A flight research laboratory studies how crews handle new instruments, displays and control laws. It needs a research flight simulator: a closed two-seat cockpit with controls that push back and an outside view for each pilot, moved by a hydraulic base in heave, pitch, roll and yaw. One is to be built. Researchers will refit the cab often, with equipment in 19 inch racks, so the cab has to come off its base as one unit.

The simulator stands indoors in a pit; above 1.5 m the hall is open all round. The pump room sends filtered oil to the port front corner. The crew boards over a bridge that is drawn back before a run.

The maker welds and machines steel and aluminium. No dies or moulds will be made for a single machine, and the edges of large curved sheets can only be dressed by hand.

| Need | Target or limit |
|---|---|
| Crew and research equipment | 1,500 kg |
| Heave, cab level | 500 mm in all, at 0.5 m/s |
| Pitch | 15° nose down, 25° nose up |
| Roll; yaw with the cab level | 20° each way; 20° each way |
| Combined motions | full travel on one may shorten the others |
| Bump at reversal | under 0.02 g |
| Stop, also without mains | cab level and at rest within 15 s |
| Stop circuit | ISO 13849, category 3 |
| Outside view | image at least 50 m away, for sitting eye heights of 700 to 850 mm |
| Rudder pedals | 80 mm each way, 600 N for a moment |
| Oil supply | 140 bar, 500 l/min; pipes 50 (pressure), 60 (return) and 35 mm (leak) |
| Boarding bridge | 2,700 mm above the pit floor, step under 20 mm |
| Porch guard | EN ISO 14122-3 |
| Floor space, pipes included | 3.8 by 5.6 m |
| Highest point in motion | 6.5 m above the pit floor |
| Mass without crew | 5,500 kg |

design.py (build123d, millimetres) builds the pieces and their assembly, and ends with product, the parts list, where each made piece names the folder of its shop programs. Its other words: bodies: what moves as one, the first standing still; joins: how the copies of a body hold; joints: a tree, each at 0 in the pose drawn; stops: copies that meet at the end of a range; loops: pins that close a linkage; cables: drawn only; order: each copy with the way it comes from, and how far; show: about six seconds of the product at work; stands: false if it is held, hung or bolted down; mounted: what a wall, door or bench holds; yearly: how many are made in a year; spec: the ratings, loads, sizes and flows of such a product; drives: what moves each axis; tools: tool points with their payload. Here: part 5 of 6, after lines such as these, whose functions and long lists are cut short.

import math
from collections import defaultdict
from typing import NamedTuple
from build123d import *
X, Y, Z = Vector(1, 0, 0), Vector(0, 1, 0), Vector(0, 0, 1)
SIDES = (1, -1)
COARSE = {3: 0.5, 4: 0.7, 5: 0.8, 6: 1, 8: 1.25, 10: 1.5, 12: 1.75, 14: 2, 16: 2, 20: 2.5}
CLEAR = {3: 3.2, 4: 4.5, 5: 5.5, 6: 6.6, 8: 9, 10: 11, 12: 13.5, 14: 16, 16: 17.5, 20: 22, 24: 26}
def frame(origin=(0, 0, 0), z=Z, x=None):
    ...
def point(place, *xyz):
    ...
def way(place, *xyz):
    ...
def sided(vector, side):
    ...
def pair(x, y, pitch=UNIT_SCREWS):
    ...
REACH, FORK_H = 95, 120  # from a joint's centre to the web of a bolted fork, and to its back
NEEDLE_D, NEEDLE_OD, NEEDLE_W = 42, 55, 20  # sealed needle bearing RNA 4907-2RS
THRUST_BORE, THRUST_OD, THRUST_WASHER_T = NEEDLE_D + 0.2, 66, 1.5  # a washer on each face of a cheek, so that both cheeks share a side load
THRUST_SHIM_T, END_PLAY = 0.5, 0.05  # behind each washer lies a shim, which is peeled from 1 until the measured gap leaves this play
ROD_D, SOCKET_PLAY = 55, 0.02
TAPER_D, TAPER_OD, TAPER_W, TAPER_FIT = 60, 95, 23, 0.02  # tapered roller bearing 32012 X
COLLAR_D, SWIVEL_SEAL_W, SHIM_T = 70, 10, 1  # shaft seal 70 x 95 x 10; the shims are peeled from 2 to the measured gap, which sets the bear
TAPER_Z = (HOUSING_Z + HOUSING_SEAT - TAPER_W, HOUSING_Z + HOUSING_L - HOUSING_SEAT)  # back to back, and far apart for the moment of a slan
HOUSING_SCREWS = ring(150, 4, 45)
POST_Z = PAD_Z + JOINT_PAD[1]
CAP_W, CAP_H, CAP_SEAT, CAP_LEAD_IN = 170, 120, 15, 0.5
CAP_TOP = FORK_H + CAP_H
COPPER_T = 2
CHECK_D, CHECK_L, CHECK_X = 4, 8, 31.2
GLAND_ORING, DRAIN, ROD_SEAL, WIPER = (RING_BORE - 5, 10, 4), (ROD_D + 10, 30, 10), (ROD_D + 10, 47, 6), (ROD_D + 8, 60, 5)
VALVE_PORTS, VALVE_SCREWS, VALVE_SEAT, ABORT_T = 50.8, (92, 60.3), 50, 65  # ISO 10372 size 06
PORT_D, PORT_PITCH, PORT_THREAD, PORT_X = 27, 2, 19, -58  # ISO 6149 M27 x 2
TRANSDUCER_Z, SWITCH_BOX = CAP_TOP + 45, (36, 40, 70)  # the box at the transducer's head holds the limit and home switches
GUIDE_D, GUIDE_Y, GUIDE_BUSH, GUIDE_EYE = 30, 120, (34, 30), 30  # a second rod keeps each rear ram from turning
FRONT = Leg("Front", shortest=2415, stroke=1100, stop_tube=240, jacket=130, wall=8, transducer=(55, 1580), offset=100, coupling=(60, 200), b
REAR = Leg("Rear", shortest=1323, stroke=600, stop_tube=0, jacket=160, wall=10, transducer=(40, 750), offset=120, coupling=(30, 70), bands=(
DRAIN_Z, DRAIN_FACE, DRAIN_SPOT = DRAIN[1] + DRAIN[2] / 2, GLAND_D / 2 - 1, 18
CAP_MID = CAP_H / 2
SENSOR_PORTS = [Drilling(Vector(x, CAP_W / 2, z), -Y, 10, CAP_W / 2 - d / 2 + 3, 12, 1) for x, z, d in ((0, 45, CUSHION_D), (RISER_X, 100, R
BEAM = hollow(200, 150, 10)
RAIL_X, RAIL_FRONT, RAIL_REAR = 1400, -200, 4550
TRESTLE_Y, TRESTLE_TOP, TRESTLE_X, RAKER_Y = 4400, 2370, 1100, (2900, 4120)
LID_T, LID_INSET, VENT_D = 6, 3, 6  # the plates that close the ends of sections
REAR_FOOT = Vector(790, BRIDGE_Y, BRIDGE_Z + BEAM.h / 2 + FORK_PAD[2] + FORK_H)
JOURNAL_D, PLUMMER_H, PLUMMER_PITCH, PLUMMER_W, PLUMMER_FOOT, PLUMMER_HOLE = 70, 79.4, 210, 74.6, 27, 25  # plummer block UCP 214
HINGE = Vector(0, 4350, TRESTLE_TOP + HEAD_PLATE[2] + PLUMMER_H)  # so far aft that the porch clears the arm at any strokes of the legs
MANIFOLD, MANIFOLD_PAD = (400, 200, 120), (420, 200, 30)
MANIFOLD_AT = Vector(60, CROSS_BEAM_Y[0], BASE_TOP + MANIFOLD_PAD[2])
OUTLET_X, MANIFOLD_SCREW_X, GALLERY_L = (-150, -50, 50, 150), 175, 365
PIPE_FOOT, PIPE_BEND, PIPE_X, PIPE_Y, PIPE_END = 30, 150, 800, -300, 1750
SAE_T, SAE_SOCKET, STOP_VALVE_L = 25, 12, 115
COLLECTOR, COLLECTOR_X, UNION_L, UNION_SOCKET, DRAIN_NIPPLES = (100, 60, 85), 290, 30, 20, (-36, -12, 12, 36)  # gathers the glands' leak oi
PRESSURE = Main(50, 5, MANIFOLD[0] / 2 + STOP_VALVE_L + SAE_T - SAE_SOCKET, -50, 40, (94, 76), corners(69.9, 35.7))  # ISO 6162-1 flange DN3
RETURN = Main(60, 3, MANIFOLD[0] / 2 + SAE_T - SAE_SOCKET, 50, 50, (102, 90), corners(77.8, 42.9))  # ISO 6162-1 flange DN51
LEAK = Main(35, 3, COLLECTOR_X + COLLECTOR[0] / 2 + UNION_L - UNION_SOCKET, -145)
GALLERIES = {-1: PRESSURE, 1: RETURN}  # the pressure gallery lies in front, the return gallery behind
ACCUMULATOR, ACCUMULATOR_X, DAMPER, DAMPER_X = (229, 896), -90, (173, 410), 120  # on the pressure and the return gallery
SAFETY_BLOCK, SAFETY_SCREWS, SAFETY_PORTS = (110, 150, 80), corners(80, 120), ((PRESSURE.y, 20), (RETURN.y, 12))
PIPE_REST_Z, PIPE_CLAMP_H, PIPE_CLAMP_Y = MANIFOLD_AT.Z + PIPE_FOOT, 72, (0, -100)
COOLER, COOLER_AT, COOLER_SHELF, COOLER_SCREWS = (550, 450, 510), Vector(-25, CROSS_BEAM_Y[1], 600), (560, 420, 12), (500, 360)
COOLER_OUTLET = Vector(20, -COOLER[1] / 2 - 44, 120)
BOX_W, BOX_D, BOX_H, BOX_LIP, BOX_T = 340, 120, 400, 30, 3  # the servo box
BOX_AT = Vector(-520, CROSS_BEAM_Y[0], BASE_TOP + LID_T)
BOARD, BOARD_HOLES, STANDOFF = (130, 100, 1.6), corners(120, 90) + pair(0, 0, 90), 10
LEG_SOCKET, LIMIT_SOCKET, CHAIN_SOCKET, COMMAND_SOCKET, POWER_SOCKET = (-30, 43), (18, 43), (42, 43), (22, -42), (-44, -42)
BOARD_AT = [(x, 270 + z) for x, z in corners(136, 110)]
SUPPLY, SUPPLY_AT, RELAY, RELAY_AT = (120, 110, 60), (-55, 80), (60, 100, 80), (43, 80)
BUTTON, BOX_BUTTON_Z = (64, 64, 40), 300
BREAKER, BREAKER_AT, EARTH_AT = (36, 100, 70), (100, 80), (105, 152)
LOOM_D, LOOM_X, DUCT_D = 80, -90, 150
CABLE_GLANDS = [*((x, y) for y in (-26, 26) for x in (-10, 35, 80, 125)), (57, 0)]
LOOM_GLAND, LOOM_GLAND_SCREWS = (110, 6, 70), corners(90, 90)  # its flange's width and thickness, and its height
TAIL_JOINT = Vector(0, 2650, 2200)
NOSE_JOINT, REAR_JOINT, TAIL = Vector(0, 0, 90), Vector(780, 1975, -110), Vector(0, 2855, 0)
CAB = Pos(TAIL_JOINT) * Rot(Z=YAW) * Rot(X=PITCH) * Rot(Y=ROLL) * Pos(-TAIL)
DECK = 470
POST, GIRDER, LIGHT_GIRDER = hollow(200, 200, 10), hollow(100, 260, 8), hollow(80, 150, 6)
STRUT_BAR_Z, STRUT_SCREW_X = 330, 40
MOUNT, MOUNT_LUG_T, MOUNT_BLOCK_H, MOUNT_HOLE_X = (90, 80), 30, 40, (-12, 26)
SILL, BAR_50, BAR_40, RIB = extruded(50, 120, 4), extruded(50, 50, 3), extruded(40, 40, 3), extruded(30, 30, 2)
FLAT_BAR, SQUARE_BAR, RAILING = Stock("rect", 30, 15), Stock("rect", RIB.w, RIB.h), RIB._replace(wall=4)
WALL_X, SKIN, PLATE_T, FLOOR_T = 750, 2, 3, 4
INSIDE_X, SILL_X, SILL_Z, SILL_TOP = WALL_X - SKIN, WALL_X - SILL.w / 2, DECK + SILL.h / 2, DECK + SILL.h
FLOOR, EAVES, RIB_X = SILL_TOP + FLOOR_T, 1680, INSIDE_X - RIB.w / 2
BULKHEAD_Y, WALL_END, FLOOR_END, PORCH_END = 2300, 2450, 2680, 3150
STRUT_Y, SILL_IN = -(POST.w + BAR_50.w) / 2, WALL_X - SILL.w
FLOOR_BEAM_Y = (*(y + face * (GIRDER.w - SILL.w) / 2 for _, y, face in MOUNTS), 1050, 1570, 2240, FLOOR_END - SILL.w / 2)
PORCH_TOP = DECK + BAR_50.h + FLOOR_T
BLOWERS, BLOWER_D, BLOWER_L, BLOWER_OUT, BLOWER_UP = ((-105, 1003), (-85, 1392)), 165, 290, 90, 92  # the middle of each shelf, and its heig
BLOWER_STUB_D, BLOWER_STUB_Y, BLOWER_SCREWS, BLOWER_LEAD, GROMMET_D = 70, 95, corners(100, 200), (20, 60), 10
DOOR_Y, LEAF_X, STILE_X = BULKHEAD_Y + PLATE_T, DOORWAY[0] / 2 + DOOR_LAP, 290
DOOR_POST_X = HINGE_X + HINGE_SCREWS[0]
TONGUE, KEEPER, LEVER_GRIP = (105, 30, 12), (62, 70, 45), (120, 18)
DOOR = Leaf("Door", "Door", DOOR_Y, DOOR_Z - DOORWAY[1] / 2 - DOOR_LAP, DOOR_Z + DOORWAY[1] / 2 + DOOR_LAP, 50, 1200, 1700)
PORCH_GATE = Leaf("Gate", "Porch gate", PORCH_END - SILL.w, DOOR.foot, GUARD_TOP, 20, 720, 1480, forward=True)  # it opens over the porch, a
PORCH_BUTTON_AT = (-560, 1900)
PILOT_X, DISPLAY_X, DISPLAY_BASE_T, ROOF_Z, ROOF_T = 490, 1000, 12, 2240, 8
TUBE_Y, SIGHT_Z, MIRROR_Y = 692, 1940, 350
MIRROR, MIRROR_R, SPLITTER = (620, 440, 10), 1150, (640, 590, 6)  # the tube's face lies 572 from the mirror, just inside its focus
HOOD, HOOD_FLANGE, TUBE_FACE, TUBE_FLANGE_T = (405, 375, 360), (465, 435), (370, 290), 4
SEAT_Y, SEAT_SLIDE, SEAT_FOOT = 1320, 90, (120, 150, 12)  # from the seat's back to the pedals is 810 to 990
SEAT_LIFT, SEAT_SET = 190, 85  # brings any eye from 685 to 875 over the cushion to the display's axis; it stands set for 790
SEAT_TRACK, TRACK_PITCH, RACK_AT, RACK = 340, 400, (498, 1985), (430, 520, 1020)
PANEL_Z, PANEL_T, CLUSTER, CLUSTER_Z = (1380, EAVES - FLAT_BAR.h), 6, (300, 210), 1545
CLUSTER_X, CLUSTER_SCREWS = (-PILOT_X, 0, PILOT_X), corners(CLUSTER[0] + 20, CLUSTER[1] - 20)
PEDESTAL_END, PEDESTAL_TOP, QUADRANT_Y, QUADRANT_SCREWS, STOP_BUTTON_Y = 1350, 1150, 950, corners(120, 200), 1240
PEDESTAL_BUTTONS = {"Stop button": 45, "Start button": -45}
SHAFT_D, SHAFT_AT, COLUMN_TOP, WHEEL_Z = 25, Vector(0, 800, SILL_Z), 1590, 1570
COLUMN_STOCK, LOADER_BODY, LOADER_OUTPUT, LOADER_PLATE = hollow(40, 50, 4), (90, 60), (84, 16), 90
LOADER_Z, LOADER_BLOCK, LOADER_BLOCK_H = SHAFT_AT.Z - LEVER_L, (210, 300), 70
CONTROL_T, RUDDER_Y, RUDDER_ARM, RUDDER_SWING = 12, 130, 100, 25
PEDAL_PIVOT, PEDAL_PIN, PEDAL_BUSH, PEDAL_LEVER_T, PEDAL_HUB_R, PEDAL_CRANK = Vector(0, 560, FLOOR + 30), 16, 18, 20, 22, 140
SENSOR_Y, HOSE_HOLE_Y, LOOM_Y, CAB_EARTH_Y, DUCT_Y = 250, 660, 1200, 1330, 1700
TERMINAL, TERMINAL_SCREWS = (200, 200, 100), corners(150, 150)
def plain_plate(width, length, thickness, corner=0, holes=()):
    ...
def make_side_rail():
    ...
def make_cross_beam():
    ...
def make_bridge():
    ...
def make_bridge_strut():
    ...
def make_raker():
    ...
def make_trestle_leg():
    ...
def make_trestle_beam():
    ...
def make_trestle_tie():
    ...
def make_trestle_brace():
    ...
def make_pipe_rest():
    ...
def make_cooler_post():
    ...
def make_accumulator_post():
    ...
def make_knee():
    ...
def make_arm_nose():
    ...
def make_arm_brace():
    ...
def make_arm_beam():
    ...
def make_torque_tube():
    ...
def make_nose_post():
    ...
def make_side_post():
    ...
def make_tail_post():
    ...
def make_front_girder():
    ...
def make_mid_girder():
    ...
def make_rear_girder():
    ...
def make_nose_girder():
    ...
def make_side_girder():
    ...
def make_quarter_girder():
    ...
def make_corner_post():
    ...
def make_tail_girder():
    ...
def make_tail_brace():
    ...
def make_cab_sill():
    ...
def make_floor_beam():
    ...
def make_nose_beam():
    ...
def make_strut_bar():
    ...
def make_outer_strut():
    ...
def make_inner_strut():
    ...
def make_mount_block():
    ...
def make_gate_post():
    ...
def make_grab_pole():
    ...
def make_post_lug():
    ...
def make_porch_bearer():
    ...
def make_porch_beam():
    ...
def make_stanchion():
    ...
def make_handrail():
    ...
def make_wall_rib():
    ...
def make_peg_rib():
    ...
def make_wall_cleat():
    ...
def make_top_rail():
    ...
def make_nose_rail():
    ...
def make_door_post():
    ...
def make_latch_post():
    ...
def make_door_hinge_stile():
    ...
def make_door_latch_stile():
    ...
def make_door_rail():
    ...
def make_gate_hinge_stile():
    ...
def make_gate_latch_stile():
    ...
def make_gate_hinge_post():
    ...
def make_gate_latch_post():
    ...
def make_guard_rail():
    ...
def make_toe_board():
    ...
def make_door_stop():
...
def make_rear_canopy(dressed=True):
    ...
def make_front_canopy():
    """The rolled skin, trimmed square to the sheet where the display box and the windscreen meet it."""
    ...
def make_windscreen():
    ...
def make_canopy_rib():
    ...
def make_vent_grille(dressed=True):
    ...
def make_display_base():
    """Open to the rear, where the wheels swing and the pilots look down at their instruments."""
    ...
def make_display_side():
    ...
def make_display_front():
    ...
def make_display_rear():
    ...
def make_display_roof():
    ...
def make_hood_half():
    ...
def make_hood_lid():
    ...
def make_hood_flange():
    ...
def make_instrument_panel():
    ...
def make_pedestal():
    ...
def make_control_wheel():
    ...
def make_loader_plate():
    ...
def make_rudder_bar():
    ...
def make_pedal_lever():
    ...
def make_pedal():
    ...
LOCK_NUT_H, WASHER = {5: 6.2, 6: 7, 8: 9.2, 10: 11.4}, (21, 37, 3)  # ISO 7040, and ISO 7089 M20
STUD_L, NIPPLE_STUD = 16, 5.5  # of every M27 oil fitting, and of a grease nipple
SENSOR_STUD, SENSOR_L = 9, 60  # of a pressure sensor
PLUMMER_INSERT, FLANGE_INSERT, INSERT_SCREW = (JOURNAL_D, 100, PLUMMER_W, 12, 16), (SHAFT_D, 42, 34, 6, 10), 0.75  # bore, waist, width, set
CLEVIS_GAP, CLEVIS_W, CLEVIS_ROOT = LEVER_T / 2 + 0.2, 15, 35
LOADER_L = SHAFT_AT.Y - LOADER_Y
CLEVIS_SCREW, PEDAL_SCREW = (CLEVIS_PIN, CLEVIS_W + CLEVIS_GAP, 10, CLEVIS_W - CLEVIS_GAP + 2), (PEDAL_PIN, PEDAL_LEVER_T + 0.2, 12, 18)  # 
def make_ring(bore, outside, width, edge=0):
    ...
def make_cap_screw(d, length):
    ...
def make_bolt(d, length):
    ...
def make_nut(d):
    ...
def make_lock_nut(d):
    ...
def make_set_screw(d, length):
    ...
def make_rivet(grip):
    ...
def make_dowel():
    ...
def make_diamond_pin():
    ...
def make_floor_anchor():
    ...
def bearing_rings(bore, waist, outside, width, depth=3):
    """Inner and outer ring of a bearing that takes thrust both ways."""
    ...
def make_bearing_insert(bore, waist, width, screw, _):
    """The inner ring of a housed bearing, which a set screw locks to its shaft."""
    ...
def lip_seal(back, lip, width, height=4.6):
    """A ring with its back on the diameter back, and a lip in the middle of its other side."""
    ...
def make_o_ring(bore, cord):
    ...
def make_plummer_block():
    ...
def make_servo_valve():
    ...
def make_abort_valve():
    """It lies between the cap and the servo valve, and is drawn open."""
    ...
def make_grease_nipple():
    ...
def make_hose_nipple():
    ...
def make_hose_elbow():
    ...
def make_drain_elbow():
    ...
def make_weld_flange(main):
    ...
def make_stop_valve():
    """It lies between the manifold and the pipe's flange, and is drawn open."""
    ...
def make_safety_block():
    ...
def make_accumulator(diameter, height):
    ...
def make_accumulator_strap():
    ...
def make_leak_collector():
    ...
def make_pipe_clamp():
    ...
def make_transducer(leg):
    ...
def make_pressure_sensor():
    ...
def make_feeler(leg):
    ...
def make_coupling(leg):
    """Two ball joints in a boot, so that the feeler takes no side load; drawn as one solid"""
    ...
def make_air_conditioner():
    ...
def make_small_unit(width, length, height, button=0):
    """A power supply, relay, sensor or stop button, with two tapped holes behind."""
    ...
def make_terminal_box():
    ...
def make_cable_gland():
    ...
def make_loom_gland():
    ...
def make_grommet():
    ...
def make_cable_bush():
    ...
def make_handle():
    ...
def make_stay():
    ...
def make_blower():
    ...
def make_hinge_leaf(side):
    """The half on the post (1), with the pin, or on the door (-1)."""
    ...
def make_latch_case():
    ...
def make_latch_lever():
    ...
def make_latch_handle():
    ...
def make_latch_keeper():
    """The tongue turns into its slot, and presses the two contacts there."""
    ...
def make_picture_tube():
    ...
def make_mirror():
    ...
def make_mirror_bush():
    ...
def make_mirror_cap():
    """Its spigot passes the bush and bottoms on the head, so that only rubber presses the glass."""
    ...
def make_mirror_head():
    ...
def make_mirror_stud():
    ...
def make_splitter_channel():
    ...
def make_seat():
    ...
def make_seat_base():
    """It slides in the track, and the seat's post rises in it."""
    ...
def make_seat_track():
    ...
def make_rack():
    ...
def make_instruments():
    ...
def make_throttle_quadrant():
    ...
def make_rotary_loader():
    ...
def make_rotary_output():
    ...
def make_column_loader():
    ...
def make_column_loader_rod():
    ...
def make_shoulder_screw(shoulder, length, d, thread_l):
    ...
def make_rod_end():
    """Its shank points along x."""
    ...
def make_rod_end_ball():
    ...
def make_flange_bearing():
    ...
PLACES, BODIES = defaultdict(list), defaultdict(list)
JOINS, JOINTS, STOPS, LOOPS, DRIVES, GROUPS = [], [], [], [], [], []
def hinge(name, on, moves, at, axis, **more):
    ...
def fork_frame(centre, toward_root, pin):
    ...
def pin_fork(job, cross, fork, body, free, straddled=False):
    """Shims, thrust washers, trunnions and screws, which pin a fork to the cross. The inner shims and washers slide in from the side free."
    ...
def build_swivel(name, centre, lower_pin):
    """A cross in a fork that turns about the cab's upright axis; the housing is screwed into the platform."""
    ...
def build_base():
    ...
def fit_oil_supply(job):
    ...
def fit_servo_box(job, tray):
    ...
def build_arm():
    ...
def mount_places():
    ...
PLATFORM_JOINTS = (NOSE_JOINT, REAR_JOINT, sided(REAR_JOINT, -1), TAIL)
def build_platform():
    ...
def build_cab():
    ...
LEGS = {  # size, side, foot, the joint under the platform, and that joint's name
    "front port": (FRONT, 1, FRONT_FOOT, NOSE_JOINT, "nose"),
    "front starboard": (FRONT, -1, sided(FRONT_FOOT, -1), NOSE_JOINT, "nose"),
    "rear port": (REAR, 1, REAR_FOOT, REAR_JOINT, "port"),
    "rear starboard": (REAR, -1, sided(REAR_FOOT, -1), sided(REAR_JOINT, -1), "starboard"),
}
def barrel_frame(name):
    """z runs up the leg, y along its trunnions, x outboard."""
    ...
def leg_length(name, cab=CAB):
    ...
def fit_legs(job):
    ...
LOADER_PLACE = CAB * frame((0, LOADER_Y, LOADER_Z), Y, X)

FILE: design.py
def fit_column_loader(job):
    place = LOADER_PLACE
    names = job.unit(("Column loader", place, "loader case"), ("Column loader rod", place, "loader rod"), [way(CAB, move) for move in (Z * -45, Y * 60, X * 100, Y * 400, Z * -400)])
    for z, body in ((0, "loader case"), (LOADER_L, "loader rod")):
        job.fasten("Shoulder screw", [place * frame((CLEVIS_W, 0, z), X)], 60, body)
    hinge("loader anchor", "cab", "loader case", place.position, way(CAB, X))
    JOINTS.append({"name": "column loader", "type": "slide", "on": "loader case", "moves": "loader rod", "at": point(place, Z * 300), "axis": way(CAB, Y), "range": [-70, 70]})
    LOOPS.append({"between": ["loader rod", "columns"], "at": point(place, Z * LOADER_L), "axis": way(CAB, X)})
    DRIVES.append({"joint": "column loader", "by": names, "rated": 3000, "peak": 4500, "speed": 300})


def build_simulator():
    job, tray, mounted = build_base()
    fit_oil_supply(job)
    fit_servo_box(job, tray)
    job.fit(build_arm())
    feet = [Pos(side * TRESTLE_X, HINGE.Y + end * PLUMMER_PITCH / 2, HINGE.Z - PLUMMER_H + PLUMMER_FOOT) for side in SIDES for end in SIDES]
    job.fasten("Washer M20", feet)
    job.fasten("Bolt M20x55", [foot * Pos(Z=WASHER[2]) for foot in feet])
    swivel, cross, roll_pin = build_swivel("tail", TAIL_JOINT, X)
    job.fit(swivel, travel=250)
    pin_fork(job, cross, fork_frame(TAIL_JOINT, -Z, X), "tail cross", Y)
    # The cab's four motions, and the legs' cardans, need no stops of their own: the legs reach their cushions before anything else meets
    hinge("heave", "base", "swing arm", HINGE, X)
    hinge("pitch", "swing arm", "tail cross", TAIL_JOINT, X)
    hinge("roll", "tail cross", "tail swivel", TAIL_JOINT, roll_pin)
    hinge("yaw", "tail swivel", "cab", point(CAB, TAIL + Z * (TAPER_Z[0] + TAPER_W / 2)), way(CAB, Z))
    fit_legs(job)
    job.put("Pipe clamp", Pos(RAIL_X, PIPE_Y, PIPE_REST_Z), travel=80)
    job.fasten("Screw M8x80", [Pos(RAIL_X, PIPE_Y + y, PIPE_REST_Z + PIPE_CLAMP_H) for y in PIPE_CLAMP_Y])
    job.fit(build_platform(), way(CAB, Z), 700)
    job.fasten("Screw M12x35", [CAB * Pos(joint + (x, y, POST_Z)) for joint in PLATFORM_JOINTS for x, y in HOUSING_SCREWS], 450, "cab")
    job.fit(build_cab(), way(CAB, Z), 600)
    bolts = [CAB * place * frame((MOUNT_HOLE_X[0], 0, -MOUNT_LUG_T), -Z) for place in mount_places()]
    job.fasten("Bolt M16x65", bolts[:2], 330, "cab", [way(CAB, Y * 300), way(CAB, Z * -500)])
    for side, bolt in zip(SIDES, bolts[2:4]):
        job.fasten("Bolt M16x65", [bolt], 330, "cab", [way(CAB, Y * -400), way(CAB, X * (side * 1200))])
    job.fasten("Bolt M16x65", bolts[4:], 500, "cab")
    job.fasten("Screw M8x16", [CAB * frame((side * STRUT_SCREW_X, STRUT_Y + BAR_50.w / 2 - BAR_50.wall, STRUT_BAR_Z), -Y) for side in SIDES], body="cab")
    fit_column_loader(job)
    return GROUPS + job.steps, mounted


ORDER, MOUNTED = build_simulator()


def legs_for(heave=0, yaw=0, pitch=0, roll=0):
    """The four strokes for a pose of the cab. heave is measured at the rear joints, from the middle of their legs' stroke."""
    turn = Rot(Z=yaw) * Rot(X=pitch) * Rot(Y=roll)
    z = REAR_FOOT.Z + REAR.shortest + REAR.stroke / 2 + heave - way(turn, sided(REAR_JOINT, 0) - TAIL).Z
    tail = Vector(0, HINGE.Y - math.sqrt((HINGE - TAIL_JOINT).length ** 2 - (HINGE.Z - z) ** 2), z)
    return {f"{name} leg": round(leg_length(name, Pos(tail) * turn * Pos(-TAIL)) - leg_length(name)) for name in LEGS}


# ---------------------------------------------------------------- hoses and cables

HOSE_D, BUNDLE_D, CABLE_D, WIRE_D = 30, 14, 8, 3
GLAND_TOP = BOX_H + LID_T + 25


def on(body, place, *stations):
    """Stations (x, y, z) or (x, y, z, heading) in a body's own frame."""
    return [(body, point(place, x, y, z), *(way(place, heading) for heading in more)) for x, y, z, *more in stations]


def on_base(*stations):
    return on("base", Location(), *stations)


def on_cab(*stations):
    return on("cab", CAB, *stations)


def in_box(*stations):
    return on("base", Pos(BOX_AT), *stations)


def lead(d, stations, finish="black rubber"):
    """Where a station has no heading, the lead passes it midway between the stretches before and after."""
    through = []
    for k, (body, at, *heading) in enumerate(stations):
        heading = heading[0] if heading else (stations[k + 1][1] - at).normalized() + (at - stations[k - 1][1]).normalized()
        through.append([body, at, heading.normalized()])
    return {"d": d, "finish": finish, "through": through}


def through_gland(k):
    """Up through the servo box's top, and over its nearer edge."""
    x, y = CABLE_GLANDS[k]
    over = 1 if y > 0 else -1
    return in_box((x, y, BOX_H - 8, Z), (x, y, GLAND_TOP + 10, Z), (x, y + over * 50, GLAND_TOP + 60, Y * over), (x, y + over * 100, GLAND_TOP + 10, -Z))


def board_plug(k, socket, along=0, heading=-Y):
    return in_box((BOARD_AT[k][0] + socket[0], BOX_D / 2 - STANDOFF - BOARD[2], BOARD_AT[k][1] + socket[1] + along, heading))


def terminal(at, u, v, height, heading=-Y):
    return in_box((at[0] + u, BOX_D / 2 - BOX_T - height, at[1] + v, heading))


LEG_LEADS = {  # outlet, gland, board, and the ways of pressure hose, return hose, cable and drain
    "front port": (3, 1, 1, [(250, 720, 120), (560, 220, 40), (860, -70, 70)], [(340, 1440, 245), (540, 1360, 205), (590, 1190, 192), (605, 1040, 192), (650, 800, 100), (720, 450, 30), (900, 190, 70)],
                   [(-440, 950, 200), (-260, 860, 25, Vector(2, -1)), (140, 660, 20, Vector(1, -1)), (430, 130, 20, Vector(1, -1)), (620, 30, 380), (850, 30, 480)],
                   [(930, 130, 420), (650, 400, 380), (420, 780, 270)]),
    "front starboard": (0, 0, 3, [(-200, 740, 170), (-600, 370, 160), (-960, 170, 330)], [(-260, 1450, 225), (-640, 1400, 190), (-790, 1080, 190, -Y), (-790, 700, 30, -Y), (-750, 160, 30, -Y), (-950, -110, 300)],
                        [(-540, 950, 200), (-700, 620, 95), (-950, 330, 130), (-1030, 90, 650)],
                        [(-950, -40, 560), (-700, 220, 200), (-300, 430, 60), (200, 640, 200)]),
    "rear port": (2, 5, 0, [(140, 840, 350), (360, 900, 560), (420, 1250, 700), (400, 1600, 790)], [(130, 1520, 260), (230, 1900, 300), (300, 2090, 600), (400, 2010, 790)],
                  [(-440, 1330, 200), (-100, 1580, 30), (330, 1665, 350), (400, 1720, 1020)],
                  [(400, 1800, 1120), (490, 1300, 800), (450, 880, 560), (370, 820, 330)]),
    "rear starboard": (1, 4, 2, [(-10, 830, 360), (-210, 880, 570), (-270, 1300, 720), (-290, 1850, 960), (-460, 1990, 990)], [(-30, 1480, 280), (-260, 1640, 560), (-420, 1720, 920)],
                       [(-540, 1330, 350), (-600, 1550, 400), (-560, 1650, 1000), (-570, 1780, 1170)],
                       [(-450, 1700, 1090), (-330, 1450, 720), (-240, 1250, 560), (-230, 950, 440), (0, 760, 420), (300, 800, 300)]),
}


def leg_leads(name):
    outlet, gland, board, pressure, back, signal, leak = LEG_LEADS[name]
    leg, elbow_y, port_z, solenoid_x = LEGS[name][0], CAP_W / 2 + 33, FORK_H + CAP_MID, -(CAP_W + ABORT_T) / 2
    plug = (-CAP_W / 2 - ABORT_T - 80, 0, port_z + 48)

    def on_barrel(*stations):
        return on(f"{name} barrel", barrel_frame(name), *stations)

    for side, stations in ((-1, pressure), (1, back)):
        nipple = on("base", Pos(MANIFOLD_AT), (OUTLET_X[outlet], side * (MANIFOLD[1] / 2 + 60), GALLERIES[side].z, Y * side))
        yield lead(HOSE_D, nipple + on_base(*stations) + on_barrel((PORT_X - 65, side * elbow_y, port_z, X)))
    beside = -leg.jacket_d / 2 - 22
    collector = on("base", Pos(MANIFOLD_AT), (COLLECTOR_X + DRAIN_NIPPLES[outlet], LEAK.y - COLLECTOR[1] / 2 - 20, LEAK.z, Y))
    yield lead(CABLE_D, on_barrel((-DRAIN_FACE - 28, 0, leg.gland_z + DRAIN_Z - 22, -Z), (beside, 0, leg.ring_z - 60, -Z), (beside, 10, CAP_TOP + 260, -Z), (-170, 75, CAP_TOP + 110, -X))
               + on_base(*leak) + collector, "#8d8c88 plastic")
    yield lead(CABLE_D, board_plug(board, LEG_SOCKET) + through_gland(gland) + on_base(*signal) + on_barrel((*plug, -Z)))
    yield lead(WIRE_D, board_plug(board, LEG_SOCKET, -2) + board_plug(board, LIMIT_SOCKET, heading=Y), "yellow plastic")  # the limit switch's two screened pairs go on from that cable's end to their own plug
    yield lead(6, on_barrel((*plug, Z), (-195, 0, CAP_TOP + 50), (solenoid_x - 22.5, 0, CAP_TOP + 60, X)))
    yield lead(6, on_barrel((*plug, Z), (-160, -60, CAP_TOP + 60), (0, -120, CAP_TOP + 30), (leg.offset + 10, -100, CAP_TOP), (leg.offset + 5, -25, CAP_TOP - 5), (leg.offset, 0, TRANSDUCER_Z - 14, Z)))
    for hole in SENSOR_PORTS:
        x, y, z = hole.at + (0, SENSOR_L, FORK_H)
        yield lead(6, on_barrel((*plug, Z), (-190, 70, CAP_TOP + 40), (x - 50, y + 35, z + 35), (x, y, z, -Y)))


def base_leads():
    supply, relay, breaker = (height + 10 for *_, height in (SUPPLY, RELAY, BREAKER))
    mains, commands, desk = ([(x, y, 5, X), (RAIL_X + BEAM.w / 2 + 20, y, 5, X)] for x, y in ((-150, 950), (-20, 975), (-250, 1000)))  # along the floor and out under the port rail
    yield lead(CABLE_D, terminal(BREAKER_AT, 5, 40, breaker, Z) + through_gland(3) + on_base((-370, 960, 200, -Z), *mains))
    for u, finish in ((0, "brown plastic"), (6, "blue plastic")):
        yield lead(WIRE_D, terminal(BREAKER_AT, u - 10, 40, breaker, Z) + in_box((40, -20, 165 + u)) + terminal(SUPPLY_AT, 42 - u, 45, supply, -Z), finish)
    yield lead(WIRE_D, terminal(SUPPLY_AT, 30, 45, supply, Z) + in_box((20, 0, 160)) + terminal(EARTH_AT, 0, 0, 16 - BOX_T, Y), "green plastic")
    yield lead(CABLE_D, board_plug(0, COMMAND_SOCKET, 3) + through_gland(7) + on_base((-300, 1290, 420), (-240, 1000, 330), (-200, 975, 150, -Z), *commands))
    yield lead(CABLE_D, terminal(SUPPLY_AT, 20, 45, supply) + in_box((10, -35, 200), (70, 10, 330)) + through_gland(6)
               + on_base((-400, 1350, 200), (-330, 1850, 20), (-240, 2180, 400), (COOLER_AT.X - 200, COOLER_AT.Y - COOLER[1] / 2, COOLER_AT.Z + 18, Y)))
    stop_valve = (MANIFOLD[0] / 2 + STOP_VALVE_L / 2, PRESSURE.y, PRESSURE.z + 135)
    yield lead(CABLE_D, terminal(RELAY_AT, 15, 40, relay, Z) + through_gland(2) + on_base((-300, 950, 430), (150, 950, 470)) + on("base", Pos(MANIFOLD_AT), (*stop_valve, -Z)))
    dump_valve = (ACCUMULATOR_X, SAFETY_BLOCK[1] / 2 + 75, MANIFOLD[2] + SAFETY_BLOCK[2] / 2, -Y)
    yield lead(CABLE_D, on("base", Pos(MANIFOLD_AT), (*stop_valve, Z), (270, 80, 250), (170, 200, 200), (-20, 240, 165), dump_valve))
    yield lead(WIRE_D, terminal(RELAY_AT, -25, 40, relay, Z) + in_box((-60, -20, 190), (-120, 0, BOX_BUTTON_Z, -X), (-BOX_W / 2, 0, BOX_BUTTON_Z, -X)), "yellow plastic")
    yield lead(WIRE_D, terminal(SUPPLY_AT, 52, 45, supply) + in_box((8, -47, 135)) + terminal(RELAY_AT, -20, 40, relay, Y), "red plastic")
    for k in range(len(BOARD_AT)):
        yield lead(WIRE_D, terminal(RELAY_AT, 6 * k - 14, 40, relay, Z) + in_box((BOARD_AT[k][0] + POWER_SOCKET[0], 5, BOARD_AT[k][1] - 45)) + board_plug(k, POWER_SOCKET, heading=Y), "red plastic")
    for first, second in ((0, 2), (2, 3), (3, 1)):
        yield lead(WIRE_D, board_plug(first, COMMAND_SOCKET, -4) + board_plug(second, COMMAND_SOCKET, 4, Y), "grey plastic")
        yield lead(WIRE_D, board_plug(first, CHAIN_SOCKET, -2) + board_plug(second, CHAIN_SOCKET, 2, Y), "yellow plastic")
    for k, u, along in ((0, 12, 2), (1, 18, -2)):  # both channels of the stop chain go out to the first board, and come back from the last
        yield lead(WIRE_D, terminal(RELAY_AT, u, 40, relay, Z) + in_box((BOARD_AT[k][0] + CHAIN_SOCKET[0] - 12, -15, BOARD_AT[k][1])) + board_plug(k, CHAIN_SOCKET, along, Y), "yellow plastic")
    yield lead(CABLE_D, terminal(RELAY_AT, 24, 40, relay, Z) + in_box((62, -30, 250)) + through_gland(8) + on_base((-420, 1000, 200, -Z), *desk), "yellow plastic")
    for at, height, u in ((SUPPLY_AT, supply, -15), (RELAY_AT, relay, 15)):
        yield lead(CABLE_D, terminal(at, -15, 45, height, Z) + in_box((LOOM_X + u, -10, BOX_H, Z)))


def umbilicals():
    """Each hangs in a loop that pays out as the cab rises."""
    loom_top, block_end = BOX_H + LID_T + LOOM_GLAND[2], LOADER_BLOCK[1]
    yield lead(LOOM_D, in_box((LOOM_X, 0, BOX_H, Z), (LOOM_X, 0, loom_top, Z))
               + on_base((-560, 900, 890), (-500, 670, 630, -Z), (-250, 600, 360), (-20, 660, 640), (-220, 770, 1350), (-390, 800, 1980)) + on_cab((0, LOOM_Y, 300, Z), (0, LOOM_Y, FLOOR, Z)))
    yield lead(DUCT_D, on("base", Pos(COOLER_AT + COOLER_OUTLET), (0, 45, 0, -Y), (0, -60, 0, -Y)) + on_base((-50, 1620, 850), (-170, 1350, 1450), (-250, 1480, 2150)) + on_cab((0, DUCT_Y, 400, Z), (0, DUCT_Y, SILL_TOP, Z)))
    for side in SIDES:
        y = side * 35
        nipple = on("base", Pos(MANIFOLD_AT), (-MANIFOLD[0] / 2 - 60, GALLERIES[side].y, GALLERIES[side].z, -X))
        block = on("loader case", LOADER_PLACE, (side * 26, -45, block_end + 120, -Z), (side * 26, -45, block_end, -Z))
        loop = on_base((-310, 1130 + y, 360, Z), (-330, 1080 + y, 850), (-300 - y, 930, 1080), (-270 - y, 790, 900), (-270 - y, 660, 720), (-310 - y, 530, 930))
        yield lead(HOSE_D, nipple + loop + on_base((-520 + y, 620 + y, 1550), (-640 + y, 720, 2100)) + on_cab((side * 60, 830, -90), (side * 65, 780, 90)) + block)
    yield lead(20, on_cab((590, FLOOR_BEAM_Y[3], DECK, Vector(0, 1, -1)), (655, 1290, 290), (750, 1580, 250), (850, REAR_JOINT.Y - POST.w / 2, 215, Y)), "#b89a6c plastic")  # two sleeved leads that bond the cab's frame to the platform
    yield lead(16, on_cab((215, 10, SILL_TOP, -Z), (220, 10, 360), (POST.w / 2, 20, 297, -X)))


def cab_leads():
    front, rear, z = LOOM_Y - TERMINAL[1] / 2, LOOM_Y + TERMINAL[1] / 2, FLOOR + 70
    rack_side, rack_top, block_top = RACK_AT[1] - RACK[1] / 2, FLOOR + FLAT_BAR.h + RACK[2], LOADER_BLOCK[0] + 45
    for x in CLUSTER_X:
        yield lead(CABLE_D, on_cab((x / 8, front, z, -Y), (x / 8, 620, z + 130), (x / 3, 450, 1150), (x, 450, CLUSTER_Z - CLUSTER[1] / 2, Z)))
    yield lead(WIRE_D, on_cab((0, rear, FLOOR + 45, Y), (0, CAB_EARTH_Y, FLOOR + 16 - FLOOR_T, -Z)), "green plastic")
    for x in PEDESTAL_BUTTONS.values():
        yield lead(6, on_cab((x, STOP_BUTTON_Y, FLOOR + TERMINAL[2], Z), (x, STOP_BUTTON_Y, PEDESTAL_TOP, Z)))
    yield lead(6, on_cab((-60, front, FLOOR + 20, -Y), (-60, HOSE_HOLE_Y, FLOOR + 12), (-15, SENSOR_Y + 32, FLOOR + 20, -Y)))
    yield lead(CABLE_D, on_cab((0, LOOM_Y, FLOOR + TERMINAL[2], Z), (0, QUADRANT_Y, PEDESTAL_TOP - 30, Z), (0, QUADRANT_Y, PEDESTAL_TOP, Z)))
    yield lead(CABLE_D, on_cab((30, front, FLOOR + 40, -Y), (0, HOSE_HOLE_Y + 23, FLOOR, -Z)) + on("loader case", LOADER_PLACE, (0, -LOADER_BLOCK_H, block_top + 35, Y)))
    for x, height, y in ((-DOOR_POST_X, DOOR.keeper_z, BULKHEAD_Y - BAR_50.h), (*PORCH_BUTTON_AT, BULKHEAD_Y)):
        yield lead(6, on_cab((x, 2150, rack_top, Z), (x, y - 20, height, Y), (x, DOOR_Y, height, Y)))
    x, y, post_face = PORCH_BUTTON_AT[0], DOOR_Y + 12, PORCH_GATE.y - 15
    yield lead(6, on_cab((x, y, PORCH_BUTTON_AT[1] - BUTTON[1] / 2, -Z), (x, y, FLOOR + 60, -Z), (x, y + 50, FLOOR + 6, Y), (x, FLOOR_END, FLOOR + 6, Y), (x, FLOOR_END + 100, PORCH_TOP + 6, Y),
                         (-DOOR_POST_X, post_face - 55, PORCH_TOP + 6, Y), (-DOOR_POST_X, post_face, PORCH_TOP + 60, Z), (-DOOR_POST_X, post_face, PORCH_GATE.keeper_z - KEEPER[1] / 2, Z)))
    for k, (y, shelf) in enumerate(BLOWERS):
        y, height, run = y + BLOWER_LEAD[0], shelf + BLOWER_LEAD[1], FLOOR + 130 + 20 * k
        yield lead(6, on_cab((705, rack_side, run, -Y), (710, 1400, run, -Y), (710, 500, run, -Y), (700, 200, height - 150), (680, y + 50, height), (INSIDE_X - 5, y, height, X), (WALL_X + 14, y, height, X)))
    for side in SIDES:
        x = side * PILOT_X
        yield lead(20, on_cab((side * 50, rear, FLOOR + 40, Y), (side * 150, 1500, FLOOR + 25), (side * 350, 1610, FLOOR + 60), (side * 420, rack_side, FLOOR + 90, Y)))
        hole_y = TUBE_Y + TUBE_FACE[1] / 2 + 13
        yield lead(CABLE_D, on_cab((side * 660, rack_side + 100, rack_top, Z), (side * 690, rack_side + 60, 1960), (side * 690, 1450, 2040), (side * 560, 1060, 2120), (x, 925, 2195), (x, hole_y, ROOF_Z + ROOF_T, Z), (x, hole_y - 20, 2430), (x, TUBE_Y + 18, 2540, -Y)))
        to_rudder = on_cab((side * 40, 560, FLOOR + 70), (side * 180, 420, FLOOR + 20), (side * 330, 300, FLOOR + 15), (x + 60, RUDDER_Y + 90, FLOOR + 30), (x + 60, RUDDER_Y + 22, FLOOR + 35, -Y))
        to_wheel = (on_cab((side * 70, 570, FLOOR + 125), (side * 190, 555, FLOOR + 120), (side * 280, 670, FLOOR + 40), (x - side * 70, 730, FLOOR + 30))
                    + on("columns", CAB, (x - side * 35, 810, 850, Z), (x - side * 35, 850, 1250), (x - 60, SHAFT_AT.Y + COLUMN_STOCK.h / 2 + CONTROL_T + 35, WHEEL_Z - 22, Z)))
        for row, stations in ((-1, to_rudder), (1, to_wheel)):
            start = on("loader case", LOADER_PLACE, (side * 20, -LOADER_BLOCK_H, block_top + row * 15, -Y))
            yield lead(BUNDLE_D, start + on_cab((side * 9, HOSE_HOLE_Y - 3 + row * 9, FLOOR, Z)) + stations)


CABLES = [*(cable for name in LEGS for cable in leg_leads(name)), *base_leads(), *umbilicals(), *cab_leads()]


def copies(piece, shape):
    return [place * shape for place in PLACES[piece]]


if __name__ == "__main__":
    swivel_cone, swivel_cup = bearing_rings(TAPER_D, 78, TAPER_OD, TAPER_W)
    assembly = Compound(children=[
        *copies("Sole plate", make_sole_plate()),  # Sole plate
        *copies("Side rail", make_side_rail()),  # Side rail
        *copies("Cross beam", make_cross_beam()),  # Cross beam
        *copies("Bridge strut", make_bridge_strut()),  # Bridge strut
        *copies("Bridge", make_bridge()),  # Bridge
        *copies("Beam lid", make_beam_lid()),  # Beam lid
        *copies("Fork pad", make_fork_pad()),  # Fork pad
        *copies("Base fork", make_bolted_fork()),  # Base fork
        *copies("Grease nipple", make_grease_nipple()),  # Grease nipple
        *copies("Trestle leg", make_trestle_leg()),  # Trestle leg
        *copies("Raker", make_raker()),  # Raker
        *copies("Head plate", make_head_plate()),  # Head plate
        *copies("Trestle beam", make_trestle_beam()),  # Trestle beam
        *copies("Trestle tie", make_trestle_tie()),  # Trestle tie
        *copies("Trestle brace", make_trestle_brace()),  # Trestle brace
        *copies("Manifold pad", make_manifold_pad()),  # Manifold pad
        *copies("Pipe rest", make_pipe_rest()),  # Pipe rest
        *copies("Cooler post", make_cooler_post()),  # Cooler post
        *copies("Cooler shelf", make_cooler_shelf()),  # Cooler shelf
        *copies("Box bottom", make_box_bottom()),  # Box bottom
        *copies("Box tray", make_box_tray()),  # Box tray
        *copies("Box top", make_box_top()),  # Box top
        *copies("Loom gland", make_loom_gland()),  # Loom gland
        *copies("Accumulator post", make_accumulator_post()),  # Accumulator post
        *copies("Floor anchor", make_floor_anchor()),  # Floor anchor
        *copies("Needle bearing", make_ring(NEEDLE_D + 0.02, NEEDLE_OD, NEEDLE_W, edge=0.3)),  # Needle bearing
        *copies("Manifold", make_manifold()),  # Manifold
        *copies("Screw M12x140", make_cap_screw(12, 140)),  # Screw M12x140
        *copies("Hose nipple", make_hose_nipple()),  # Hose nipple
        *copies("Accumulator", make_accumulator(*ACCUMULATOR)),  # Accumulator
        *copies("Return accumulator", make_accumulator(*DAMPER)),  # Return accumulator
        *copies("Safety block", make_safety_block()),  # Safety block
        *copies("Screw M10x100", make_cap_screw(10, 100)),  # Screw M10x100
        *copies("Accumulator strap", make_accumulator_strap()),  # Accumulator strap
        *copies("Screw M6x60", make_cap_screw(6, 60)),  # Screw M6x60
        *copies("Return flange", make_weld_flange(RETURN)),  # Return flange
        *copies("Screw M12x45", make_cap_screw(12, 45)),  # Screw M12x45
        *copies("Pressure flange", make_weld_flange(PRESSURE)),  # Pressure flange
        *copies("Screw M12x160", make_cap_screw(12, 160)),  # Screw M12x160
        *copies("Leak collector", make_leak_collector()),  # Leak collector
        *copies("Screw M6x40", make_cap_screw(6, 40)),  # Screw M6x40
        *copies("Leak pipe", make_leak_pipe()),  # Leak pipe
        *copies("Screw M8x80", make_cap_screw(8, 80)),  # Screw M8x80
        *copies("Return pipe", make_return_pipe()),  # Return pipe
        *copies("Stop valve", make_stop_valve()),  # Stop valve
        *copies("Pressure pipe", make_pressure_pipe()),  # Pressure pipe
        *copies("Pipe clamp", make_pipe_clamp()),  # Pipe clamp
        *copies("Air conditioner", make_air_conditioner()),  # Air conditioner
        *copies("Screw M12x30", make_cap_screw(12, 30)),  # Screw M12x30
        *copies("Standoff", make_ring(3, 4.2, STANDOFF)),  # Standoff
        *copies("Servo board", make_servo_board()),  # Servo board
        *copies("Screw M3x6", make_cap_screw(3, 6)),  # Screw M3x6
        *copies("Power supply", make_small_unit(*SUPPLY)),  # Power supply
        *copies("Screw M6x12", make_cap_screw(6, 12)),  # Screw M6x12
        *copies("Stop relay", make_small_unit(*RELAY)),  # Stop relay
        *copies("Circuit breaker", make_small_unit(*BREAKER)),  # Circuit breaker
        *copies("Screw M6x16", make_cap_screw(6, 16)),  # Screw M6x16
        *copies("Lock nut M6", make_lock_nut(6)),  # Lock nut M6
        *copies("Cable gland", make_cable_gland()),  # Cable gland
        *copies("Box cover", make_box_cover()),  # Box cover
        *copies("Knee", make_knee()),  # Knee
        *copies("Arm nose", make_arm_nose()),  # Arm nose
        *copies("Arm beam", make_arm_beam()),  # Arm beam
        *copies("Torque tube", make_torque_tube()),  # Torque tube
        *copies("Knee lid", make_knee_lid()),  # Knee lid
        *copies("Arm brace", make_arm_brace()),  # Arm brace
        *copies("Axle plate", make_axle_plate()),  # Axle plate
        *copies("Stub axle", make_stub_axle()),  # Stub axle
        *copies("Plummer block", make_plummer_block()),  # Plummer block
        *copies("Plummer insert", make_bearing_insert(*PLUMMER_INSERT)),  # Plummer insert
        *copies("Set screw M12x16", make_set_screw(12, 16)),  # Set screw M12x16
        *copies("Washer M20", make_ring(*WASHER)),  # Washer M20
        *copies("Bolt M20x55", make_bolt(20, 55)),  # Bolt M20x55
        *copies("Swivel housing", make_swivel_housing()),  # Swivel housing
        *copies("Swivel bearing cup", swivel_cup),  # Swivel bearing cup
        *copies("Swivel bearing cone", swivel_cone),  # Swivel bearing cone
        *copies("Swivel seal", lip_seal(TAPER_OD + 0.2, COLLAR_D - 1, SWIVEL_SEAL_W)),  # Swivel seal
        *copies("Rod fork", make_rod_fork()),  # Rod fork
        *copies("Swivel fork", make_bolted_fork()),  # Swivel fork
        *copies("Spindle", make_spindle()),  # Spindle
        *copies("Shims", make_ring(CLEAR[20], TAPER_D - 2, SHIM_T)),  # Shims
        *copies("Spindle cap", make_spindle_cap()),  # Spindle cap
        *copies("Screw M20x40", make_cap_screw(20, 40)),  # Screw M20x40
        *copies("Cross", make_cross()),  # Cross
        *copies("Thrust shim", make_ring(THRUST_BORE, THRUST_OD, THRUST_SHIM_T)),  # Thrust shim
        *copies("Thrust washer", make_ring(THRUST_BORE, THRUST_OD, THRUST_WASHER_T)),  # Thrust washer
        *copies("Trunnion", make_trunnion()),  # Trunnion
        *copies("Screw M16x60", make_cap_screw(16, 60)),  # Screw M16x60
        *copies("Front cap", make_cylinder_cap()),  # Front cap
        *copies("Front foot flange", make_front_foot_flange()),  # Front foot flange
        *copies("Rear cap", make_cylinder_cap()),  # Rear cap
        *copies("Rear foot flange", make_rear_foot_flange()),  # Rear foot flange
        *copies("Leg fork", make_bolted_fork()),  # Leg fork
        *copies("Front jacket", make_front_jacket()),  # Front jacket
        *copies("Front band", make_front_band()),  # Front band
        *copies("Front head ring", make_front_head_ring()),  # Front head ring
        *copies("Liner O-ring", make_o_ring(79, 2.5)),  # Liner O-ring

        *copies("Flange O-ring", make_o_ring(130, 3)),  # Flange O-ring
        *copies("Screw M16x55", make_cap_screw(16, 55)),  # Screw M16x55
        *copies("Pressure sensor", make_pressure_sensor()),  # Pressure sensor
        *copies("Front liner", make_front_liner()),  # Front liner
        *copies("Piston", make_piston()),  # Piston
        *copies("Check valve", make_ring(1.5, CHECK_D + 0.03, CHECK_L, edge=0.3)),  # Check valve
        *copies("Stop tube", make_stop_tube()),  # Stop tube
        *copies("Front rod", make_front_rod()),  # Front rod
        *copies("Copper washer", make_ring(20.2, 30, COPPER_T)),  # Copper washer
        *copies("Screw M20x120", make_cap_screw(20, 120)),  # Screw M20x120
        *copies("Rod sleeve", make_rod_sleeve()),  # Rod sleeve
        *copies("Gland", make_gland()),  # Gland
        *copies("Gland O-ring", make_o_ring(GLAND_ORING[0], 3)),  # Gland O-ring
        *copies("Rod seal", lip_seal(ROD_SEAL[0], ROD_D - 1.6, ROD_SEAL[2] - 0.6)),  # Rod seal
        *copies("Wiper", lip_seal(WIPER[0], ROD_D - 1.2, WIPER[2] - 0.6)),  # Wiper
        *copies("Drain elbow", make_drain_elbow()),  # Drain elbow
        *copies("Abort valve", make_abort_valve()),  # Abort valve
        *copies("Screw M10x130", make_cap_screw(10, 130)),  # Screw M10x130
        *copies("Servo valve", make_servo_valve()),  # Servo valve
        *copies("Screw M10x65", make_cap_screw(10, 65)),  # Screw M10x65
        *copies("Hose elbow", make_hose_elbow()),  # Hose elbow
        *copies("Front transducer", make_transducer(FRONT)),  # Front transducer
        *copies("Front feeler", make_feeler(FRONT)),  # Front feeler
        *copies("Set screw M6x10", make_set_screw(6, 10)),  # Set screw M6x10
        *copies("Front coupling", make_coupling(FRONT)),  # Front coupling
        *copies("Feeler lug", make_feeler_lug()),  # Feeler lug
        *copies("Screw M8x25", make_cap_screw(8, 25)),  # Screw M8x25
        *copies("Screw M20x50", make_cap_screw(20, 50)),  # Screw M20x50
        *copies("Lock nut M10", make_lock_nut(10)),  # Lock nut M10
        *copies("Wide rod fork", make_wide_rod_fork()),  # Wide rod fork
        *copies("Rear jacket", make_rear_jacket()),  # Rear jacket
        *copies("Rear band", make_rear_band()),  # Rear band
        *copies("Rear head ring", make_rear_head_ring()),  # Rear head ring
        *copies("Rear liner", make_rear_liner()),  # Rear liner
        *copies("Rear rod", make_rear_rod()),  # Rear rod
        *copies("Rear transducer", make_transducer(REAR)),  # Rear transducer
        *copies("Rear feeler", make_feeler(REAR)),  # Rear feeler
        *copies("Rear coupling", make_coupling(REAR)),  # Rear coupling
        *copies("Guide bracket", make_guide_bracket()),  # Guide bracket
        *copies("Guide bush", make_ring(GUIDE_D + 0.06, GUIDE_BUSH[0] + 0.05, GUIDE_BUSH[1], edge=0.5)),  # Guide bush
        *copies("Guide rod", make_guide_rod()),  # Guide rod
        *copies("Guide lug", make_guide_lug()),  # Guide lug
        *copies("Long trunnion", make_long_trunnion()),  # Long trunnion
        *copies("Screw M16x90", make_cap_screw(16, 90)),  # Screw M16x90
        *copies("Mid girder", make_mid_girder()),  # Mid girder
        *copies("Side post", make_side_post()),  # Side post
        *copies("Side girder", make_side_girder()),  # Side girder
        *copies("Front girder", make_front_girder()),  # Front girder
        *copies("Nose girder", make_nose_girder()),  # Nose girder
        *copies("Nose post", make_nose_post()),  # Nose post
        *copies("Quarter girder", make_quarter_girder()),  # Quarter girder
        *copies("Rear girder", make_rear_girder()),  # Rear girder
        *copies("Tail girder", make_tail_girder()),  # Tail girder
        *copies("Tail post", make_tail_post()),  # Tail post
        *copies("Tail brace", make_tail_brace()),  # Tail brace
        *copies("Girder lid", make_girder_lid()),  # Girder lid
        *copies("Corner post", make_corner_post()),  # Corner post
        *copies("Joint pad", make_joint_pad()),  # Joint pad
        *copies("Mount lug", make_mount_lug()),  # Mount lug
        *copies("Basket side", make_basket_side()),  # Basket side
        *copies("Basket floor", make_basket_floor()),  # Basket floor
        *copies("Loader lug", make_loader_lug()),  # Loader lug
        *copies("Dowel", make_dowel()),  # Dowel
        *copies("Diamond pin", make_diamond_pin()),  # Diamond pin
        *copies("Screw M12x35", make_cap_screw(12, 35)),  # Screw M12x35
        *copies("Floor beam", make_floor_beam()),  # Floor beam
        *copies("Cab sill", make_cab_sill()),  # Cab sill
        *copies("Mount block", make_mount_block()),  # Mount block
        *copies("Nose beam", make_nose_beam()),  # Nose beam
        *copies("Inner strut", make_inner_strut()),  # Inner strut
        *copies("Outer strut", make_outer_strut()),  # Outer strut
        *copies("Strut bar", make_strut_bar()),  # Strut bar
        *copies("Shaft pad", make_shaft_pad()),  # Shaft pad
        *copies("Rudder bearer", make_rudder_bearer()),  # Rudder bearer
        *copies("Cab floor", make_cab_floor()),  # Cab floor
        *copies("Duct spigot", make_duct_spigot()),  # Duct spigot
        *copies("Door stop", make_door_stop()),  # Door stop
        *copies("Pedestal", make_pedestal()),  # Pedestal
        *copies("Seat rail", make_seat_rail()),  # Seat rail
        *copies("Floor track", make_floor_track()),  # Floor track
        *copies("Port wall", make_port_wall()),  # Port wall
        *copies("Starboard wall", make_starboard_wall()),  # Starboard wall
        *copies("Wall rib", make_wall_rib()),  # Wall rib
        *copies("Peg rib", make_peg_rib()),  # Peg rib
        *copies("Instrument panel", make_instrument_panel()),  # Instrument panel
        *copies("Top rail", make_top_rail()),  # Top rail
        *copies("Blister", make_blister()),  # Blister
        *copies("Blister lid", make_blister_lid()),  # Blister lid
        *copies("Bulkhead", make_bulkhead()),  # Bulkhead
        *copies("Door post", make_door_post()),  # Door post
        *copies("Latch post", make_latch_post()),  # Latch post
        *copies("Nose rail", make_nose_rail()),  # Nose rail
        *copies("Lower nose", make_lower_nose()),  # Lower nose
        *copies("Upper nose", make_upper_nose()),  # Upper nose
        *copies("Nose top", make_nose_top()),  # Nose top
        *copies("Truss pad", make_truss_pad()),  # Truss pad
        *copies("Chord tie", make_chord_tie()),  # Chord tie
        *copies("Chord", make_chord()),  # Chord
        *copies("Truss post", make_truss_post()),  # Truss post
        *copies("Truss raker", make_truss_raker()),  # Truss raker
        *copies("Truss diagonal", make_truss_diagonal()),  # Truss diagonal
        *copies("Lower counter", make_lower_counter()),  # Lower counter
        *copies("Upper counter", make_upper_counter()),  # Upper counter
        *copies("Gate post", make_gate_post()),  # Gate post
        *copies("Porch bearer", make_porch_bearer()),  # Porch bearer
        *copies("Porch beam", make_porch_beam()),  # Porch beam
        *copies("Porch plate", make_porch_plate()),  # Porch plate
        *copies("Gate lid", make_gate_lid()),  # Gate lid
        *copies("Grab pole", make_grab_pole()),  # Grab pole
        *copies("Stanchion", make_stanchion()),  # Stanchion
        *copies("Handrail", make_handrail()),  # Handrail
        *copies("Gate hinge post", make_gate_hinge_post()),  # Gate hinge post
        *copies("Gate latch post", make_gate_latch_post()),  # Gate latch post
        *copies("Guard lid", make_guard_lid()),  # Guard lid
        *copies("Guard rail", make_guard_rail()),  # Guard rail
        *copies("Toe board", make_toe_board()),  # Toe board
        *copies("Post lug", make_post_lug()),  # Post lug
        *copies("Peg plate", make_peg_plate()),  # Peg plate
        *copies("Wall cleat", make_wall_cleat()),  # Wall cleat
        *copies("Canopy boss", make_canopy_boss()),  # Canopy boss
        *copies("Handle", make_handle()),  # Handle
        *copies("Screw M5x10", make_cap_screw(5, 10)),  # Screw M5x10
        *copies("Grommet", make_grommet()),  # Grommet
        *copies("Cable bush", make_cable_bush()),  # Cable bush
        *copies("Blower shelf", make_blower_shelf()),  # Blower shelf
        *copies("Rivet 4x5", make_rivet(5)),  # Rivet 4x5
        *copies("Blower", make_blower()),  # Blower
        *copies("Step peg", make_step_peg()),  # Step peg
        *copies("Screw M10x50", make_cap_screw(10, 50)),  # Screw M10x50
        *copies("Stay", make_stay()),  # Stay
        *copies("Screw M8x40", make_cap_screw(8, 40)),  # Screw M8x40
        *copies("Lock nut M8", make_lock_nut(8)),  # Lock nut M8
        *copies("Instruments", make_instruments()),  # Instruments
        *copies("Screw M4x10", make_cap_screw(4, 10)),  # Screw M4x10
        *copies("Stop button", make_small_unit(*BUTTON, button=40)),  # Stop button
        *copies("Start button", make_small_unit(*BUTTON, button=24)),  # Start button
        *copies("Accelerometer", make_small_unit(50, 64, 40)),  # Accelerometer
        *copies("Throttle quadrant", make_throttle_quadrant()),  # Throttle quadrant
        *copies("Terminal box", make_terminal_box()),  # Terminal box
        *copies("Column shaft", make_column_shaft()),  # Column shaft
        *copies("Column lever", make_column_lever()),  # Column lever
        *copies("Column", make_column()),  # Column
        *copies("Shaft pin", make_shaft_pin()),  # Shaft pin
        *copies("Flange bearing", make_flange_bearing()),  # Flange bearing
        *copies("Flange bearing insert", make_bearing_insert(*FLANGE_INSERT)),  # Flange bearing insert
        *copies("Screw M14x40", make_cap_screw(14, 40)),  # Screw M14x40
        *copies("Rotary loader", make_rotary_loader()),  # Rotary loader
        *copies("Rotary loader output", make_rotary_output()),  # Rotary loader output
        *copies("Control wheel", make_control_wheel()),  # Control wheel
        *copies("Loader plate", make_loader_plate()),  # Loader plate
        *copies("Screw M8x35", make_cap_screw(8, 35)),  # Screw M8x35
        *copies("Rudder bar", make_rudder_bar()),  # Rudder bar
        *copies("Pedal", make_pedal()),  # Pedal
        *copies("Pedal lever", make_pedal_lever()),  # Pedal lever
        *copies("Pedal block", make_pedal_block()),  # Pedal block
        *copies("Pedal bearer", make_pedal_bearer()),  # Pedal bearer
        *copies("Push rod", make_push_rod()),  # Push rod
        *copies("Rod end", make_rod_end()),  # Rod end
        *copies("Rod end ball", make_rod_end_ball()),  # Rod end ball
        *copies("Pedal bush", make_ring(PEDAL_PIN + 0.02, PEDAL_BUSH + 0.04, PEDAL_LEVER_T, edge=0.3)),  # Pedal bush
        *copies("Pedal screw", make_shoulder_screw(*PEDAL_SCREW)),  # Pedal screw
        *copies("Nut M12", make_nut(12)),  # Nut M12
        *copies("Screw M10x30", make_cap_screw(10, 30)),  # Screw M10x30
        *copies("Screw M10x35", make_cap_screw(10, 35)),  # Screw M10x35
        *copies("Screw M6x20", make_cap_screw(6, 20)),  # Screw M6x20
        *copies("Rack", make_rack()),  # Rack
        *copies("Screw M8x16", make_cap_screw(8, 16)),  # Screw M8x16
        *copies("Seat", make_seat()),  # Seat
        *copies("Seat base", make_seat_base()),  # Seat base
        *copies("Seat track", make_seat_track()),  # Seat track
        *copies("Rear canopy", make_rear_canopy()),  # Rear canopy
        *copies("Front canopy", make_front_canopy()),  # Front canopy
        *copies("Canopy rib", make_canopy_rib()),  # Canopy rib
        *copies("Canopy rail", make_canopy_rail()),  # Canopy rail
        *copies("Windscreen", make_windscreen()),  # Windscreen
        *copies("Vent grille", make_vent_grille()),  # Vent grille
        *copies("Rivet 4x4", make_rivet(4)),  # Rivet 4x4
        *copies("Screw M8x20", make_cap_screw(8, 20)),  # Screw M8x20
        *copies("Display base", make_display_base()),  # Display base
        *copies("Display side", make_display_side()),  # Display side
        *copies("Mirror beam", make_mirror_beam()),  # Mirror beam
        *copies("Splitter bar", make_splitter_bar()),  # Splitter bar
        *copies("Roof rail", make_roof_rail()),  # Roof rail
        *copies("Display front", make_display_front()),  # Display front
        *copies("Display rear", make_display_rear()),  # Display rear
        *copies("Seam strip", make_seam_strip()),  # Seam strip
        *copies("Display lug", make_display_lug()),  # Display lug
        *copies("Mirror", make_mirror()),  # Mirror
        *copies("Mirror arm", make_mirror_arm()),  # Mirror arm
        *copies("Mirror stud", make_mirror_stud()),  # Mirror stud
        *copies("Mirror head", make_mirror_head()),  # Mirror head
        *copies("Mirror bush", make_mirror_bush()),  # Mirror bush
        *copies("Mirror cap", make_mirror_cap()),  # Mirror cap
        *copies("Nut M10", make_nut(10)),  # Nut M10
        *copies("Beamsplitter", plain_plate(*SPLITTER, corner=5)),  # Beamsplitter
        *copies("Splitter ledge", make_splitter_ledge()),  # Splitter ledge
        *copies("Splitter stop", make_splitter_stop()),  # Splitter stop
        *copies("Splitter strip", make_splitter_strip()),  # Splitter strip
        *copies("Splitter channel", make_splitter_channel()),  # Splitter channel
        *copies("Screw M5x12", make_cap_screw(5, 12)),  # Screw M5x12
        *copies("Display roof", make_display_roof()),  # Display roof
        *copies("Lifting pad", make_lifting_pad()),  # Lifting pad
        *copies("Picture tube", make_picture_tube()),  # Picture tube
        *copies("Hood flange", make_hood_flange()),  # Hood flange
        *copies("Hood half", make_hood_half()),  # Hood half
        *copies("Hood lid", make_hood_lid()),  # Hood lid
        *copies("Hood grip", make_hood_grip()),  # Hood grip
        *copies("Screw M5x16", make_cap_screw(5, 16)),  # Screw M5x16
        *copies("Door", make_door()),  # Door
        *copies("Door hinge stile", make_door_hinge_stile()),  # Door hinge stile
        *copies("Door latch stile", make_door_latch_stile()),  # Door latch stile
        *copies("Door rail", make_door_rail()),  # Door rail
        *copies("Porch gate", make_porch_gate()),  # Porch gate
        *copies("Gate hinge stile", make_gate_hinge_stile()),  # Gate hinge stile
        *copies("Gate latch stile", make_gate_latch_stile()),  # Gate latch stile
        *copies("Latch case", make_latch_case()),  # Latch case
        *copies("Latch lever", make_latch_lever()),  # Latch lever
        *copies("Latch handle", make_latch_handle()),  # Latch handle
        *copies("Latch keeper", make_latch_keeper()),  # Latch keeper
        *copies("Hinge post leaf", make_hinge_leaf(1)),  # Hinge post leaf
        *copies("Hinge door leaf", make_hinge_leaf(-1)),  # Hinge door leaf
        *copies("Spring hinge post leaf", make_hinge_leaf(1)),  # Spring hinge post leaf
        *copies("Spring hinge gate leaf", make_hinge_leaf(-1)),  # Spring hinge gate leaf
        *copies("Screw M5x14", make_cap_screw(5, 14)),  # Screw M5x14
        *copies("Lock nut M5", make_lock_nut(5)),  # Lock nut M5
        *copies("Bolt M16x65", make_bolt(16, 65)),  # Bolt M16x65
        *copies("Column loader", make_column_loader()),  # Column loader
        *copies("Column loader rod", make_column_loader_rod()),  # Column loader rod
        *copies("Shoulder screw", make_shoulder_screw(*CLEVIS_SCREW)),  # Shoulder screw
    ])

STEEL, ALLOY, SECTION, SHEET = "structural steel S355", "alloy steel 42CrMo4", "aluminium 6063-T6", "aluminium 5052-H32"
BLUE, YELLOW, WHITE, GREY, SILVER, BLACK, BROWN = (f"{colour} paint" for colour in ("#1c3a70", "#d79a12", "#f1f0e4", "#b3afa4", "#c4c5c0", "#1c1c20", "#a85a30"))


def made(material, finish, names, folder=None):
    return {name: {"folder": folder or name.lower().replace(" ", "_"), "material": material, "finish": finish} for name in names.split(", ")}


def bought(name, finish, material, grams, threads=(), **more):
    return {"bought": name, "finish": finish, "material": material, "grams": grams, **({"threads": list(threads)} if threads else {}), **more}


def thread(male, d, start, end, pitch=None):
    return {"male": male, "d": d, "pitch": pitch or COARSE[d], "from": start, "to": end}


def tapped_base(places, d, depth):
    return [thread(False, d, (x, y, 0), (x, y, depth)) for x, y in places]


def insert_thread(bore, waist, width, screw, _):
    z = width - INSERT_SCREW * screw
    return [thread(False, screw, (waist / 2 + 1, 0, z), (bore / 2, 0, z))]


STANDARDS = {"Screw": "ISO4762", "Bolt": "ISO4017", "Nut": "ISO4032", "Lock nut": "ISO7040", "Washer": "ISO7089", "Set screw": "ISO4026", "Rivet": "RIVET"}
STUD = [thread(True, PORT_D, (0, 0, 0), (0, 0, -STUD_L), PORT_PITCH)]
UNIT_BASE = tapped_base(pair(0, 0), 6, 15)
SWIVEL_BEARING, PLUMMER, FLANGE_BEARING = "tapered roller bearing 32012 X, 60 x 95 x 23", "plummer block bearing UCP 214", "flange bearing UCFL 205"
ROTARY_LOADER = "hydraulic rotary vane actuator 150 N m with servo valve, torque sensor and encoder"
LINEAR_LOADER = "hydraulic control loading cylinder 4.5 kN, stroke 150, with servo valve, force sensor, transducer, and a 24 V 20 W valve that shuts it off and bypasses it when dead"
DOOR_HINGE, DOOR_LATCH = "friction torque hinge 80 x 140, 5 N m", "lever latch with return spring, worked from both sides"
GATE_HINGE = "self-closing spring hinge 80 x 140, 3 N m"
SEAT = f"pilot's seat with five-point harness, on a locking slide of {2 * SEAT_SLIDE} and a self-locking worm-geared height actuator of {SEAT_LIFT}, cranked by hand"
ROD_END, FIXING = "rod end bearing M12, with a wide ball for an M10 screw", "ball-jointed point fixing for 10 glass, with an M10 stud"


def shoulder_screw(shoulder, length, d, thread_l, grams):
    return bought(f"shoulder screw {shoulder} x {length:.0f}, M{d}", "blackened steel", "steel", grams, [thread(True, d, (0, 0, -length), (0, 0, -length - thread_l))])
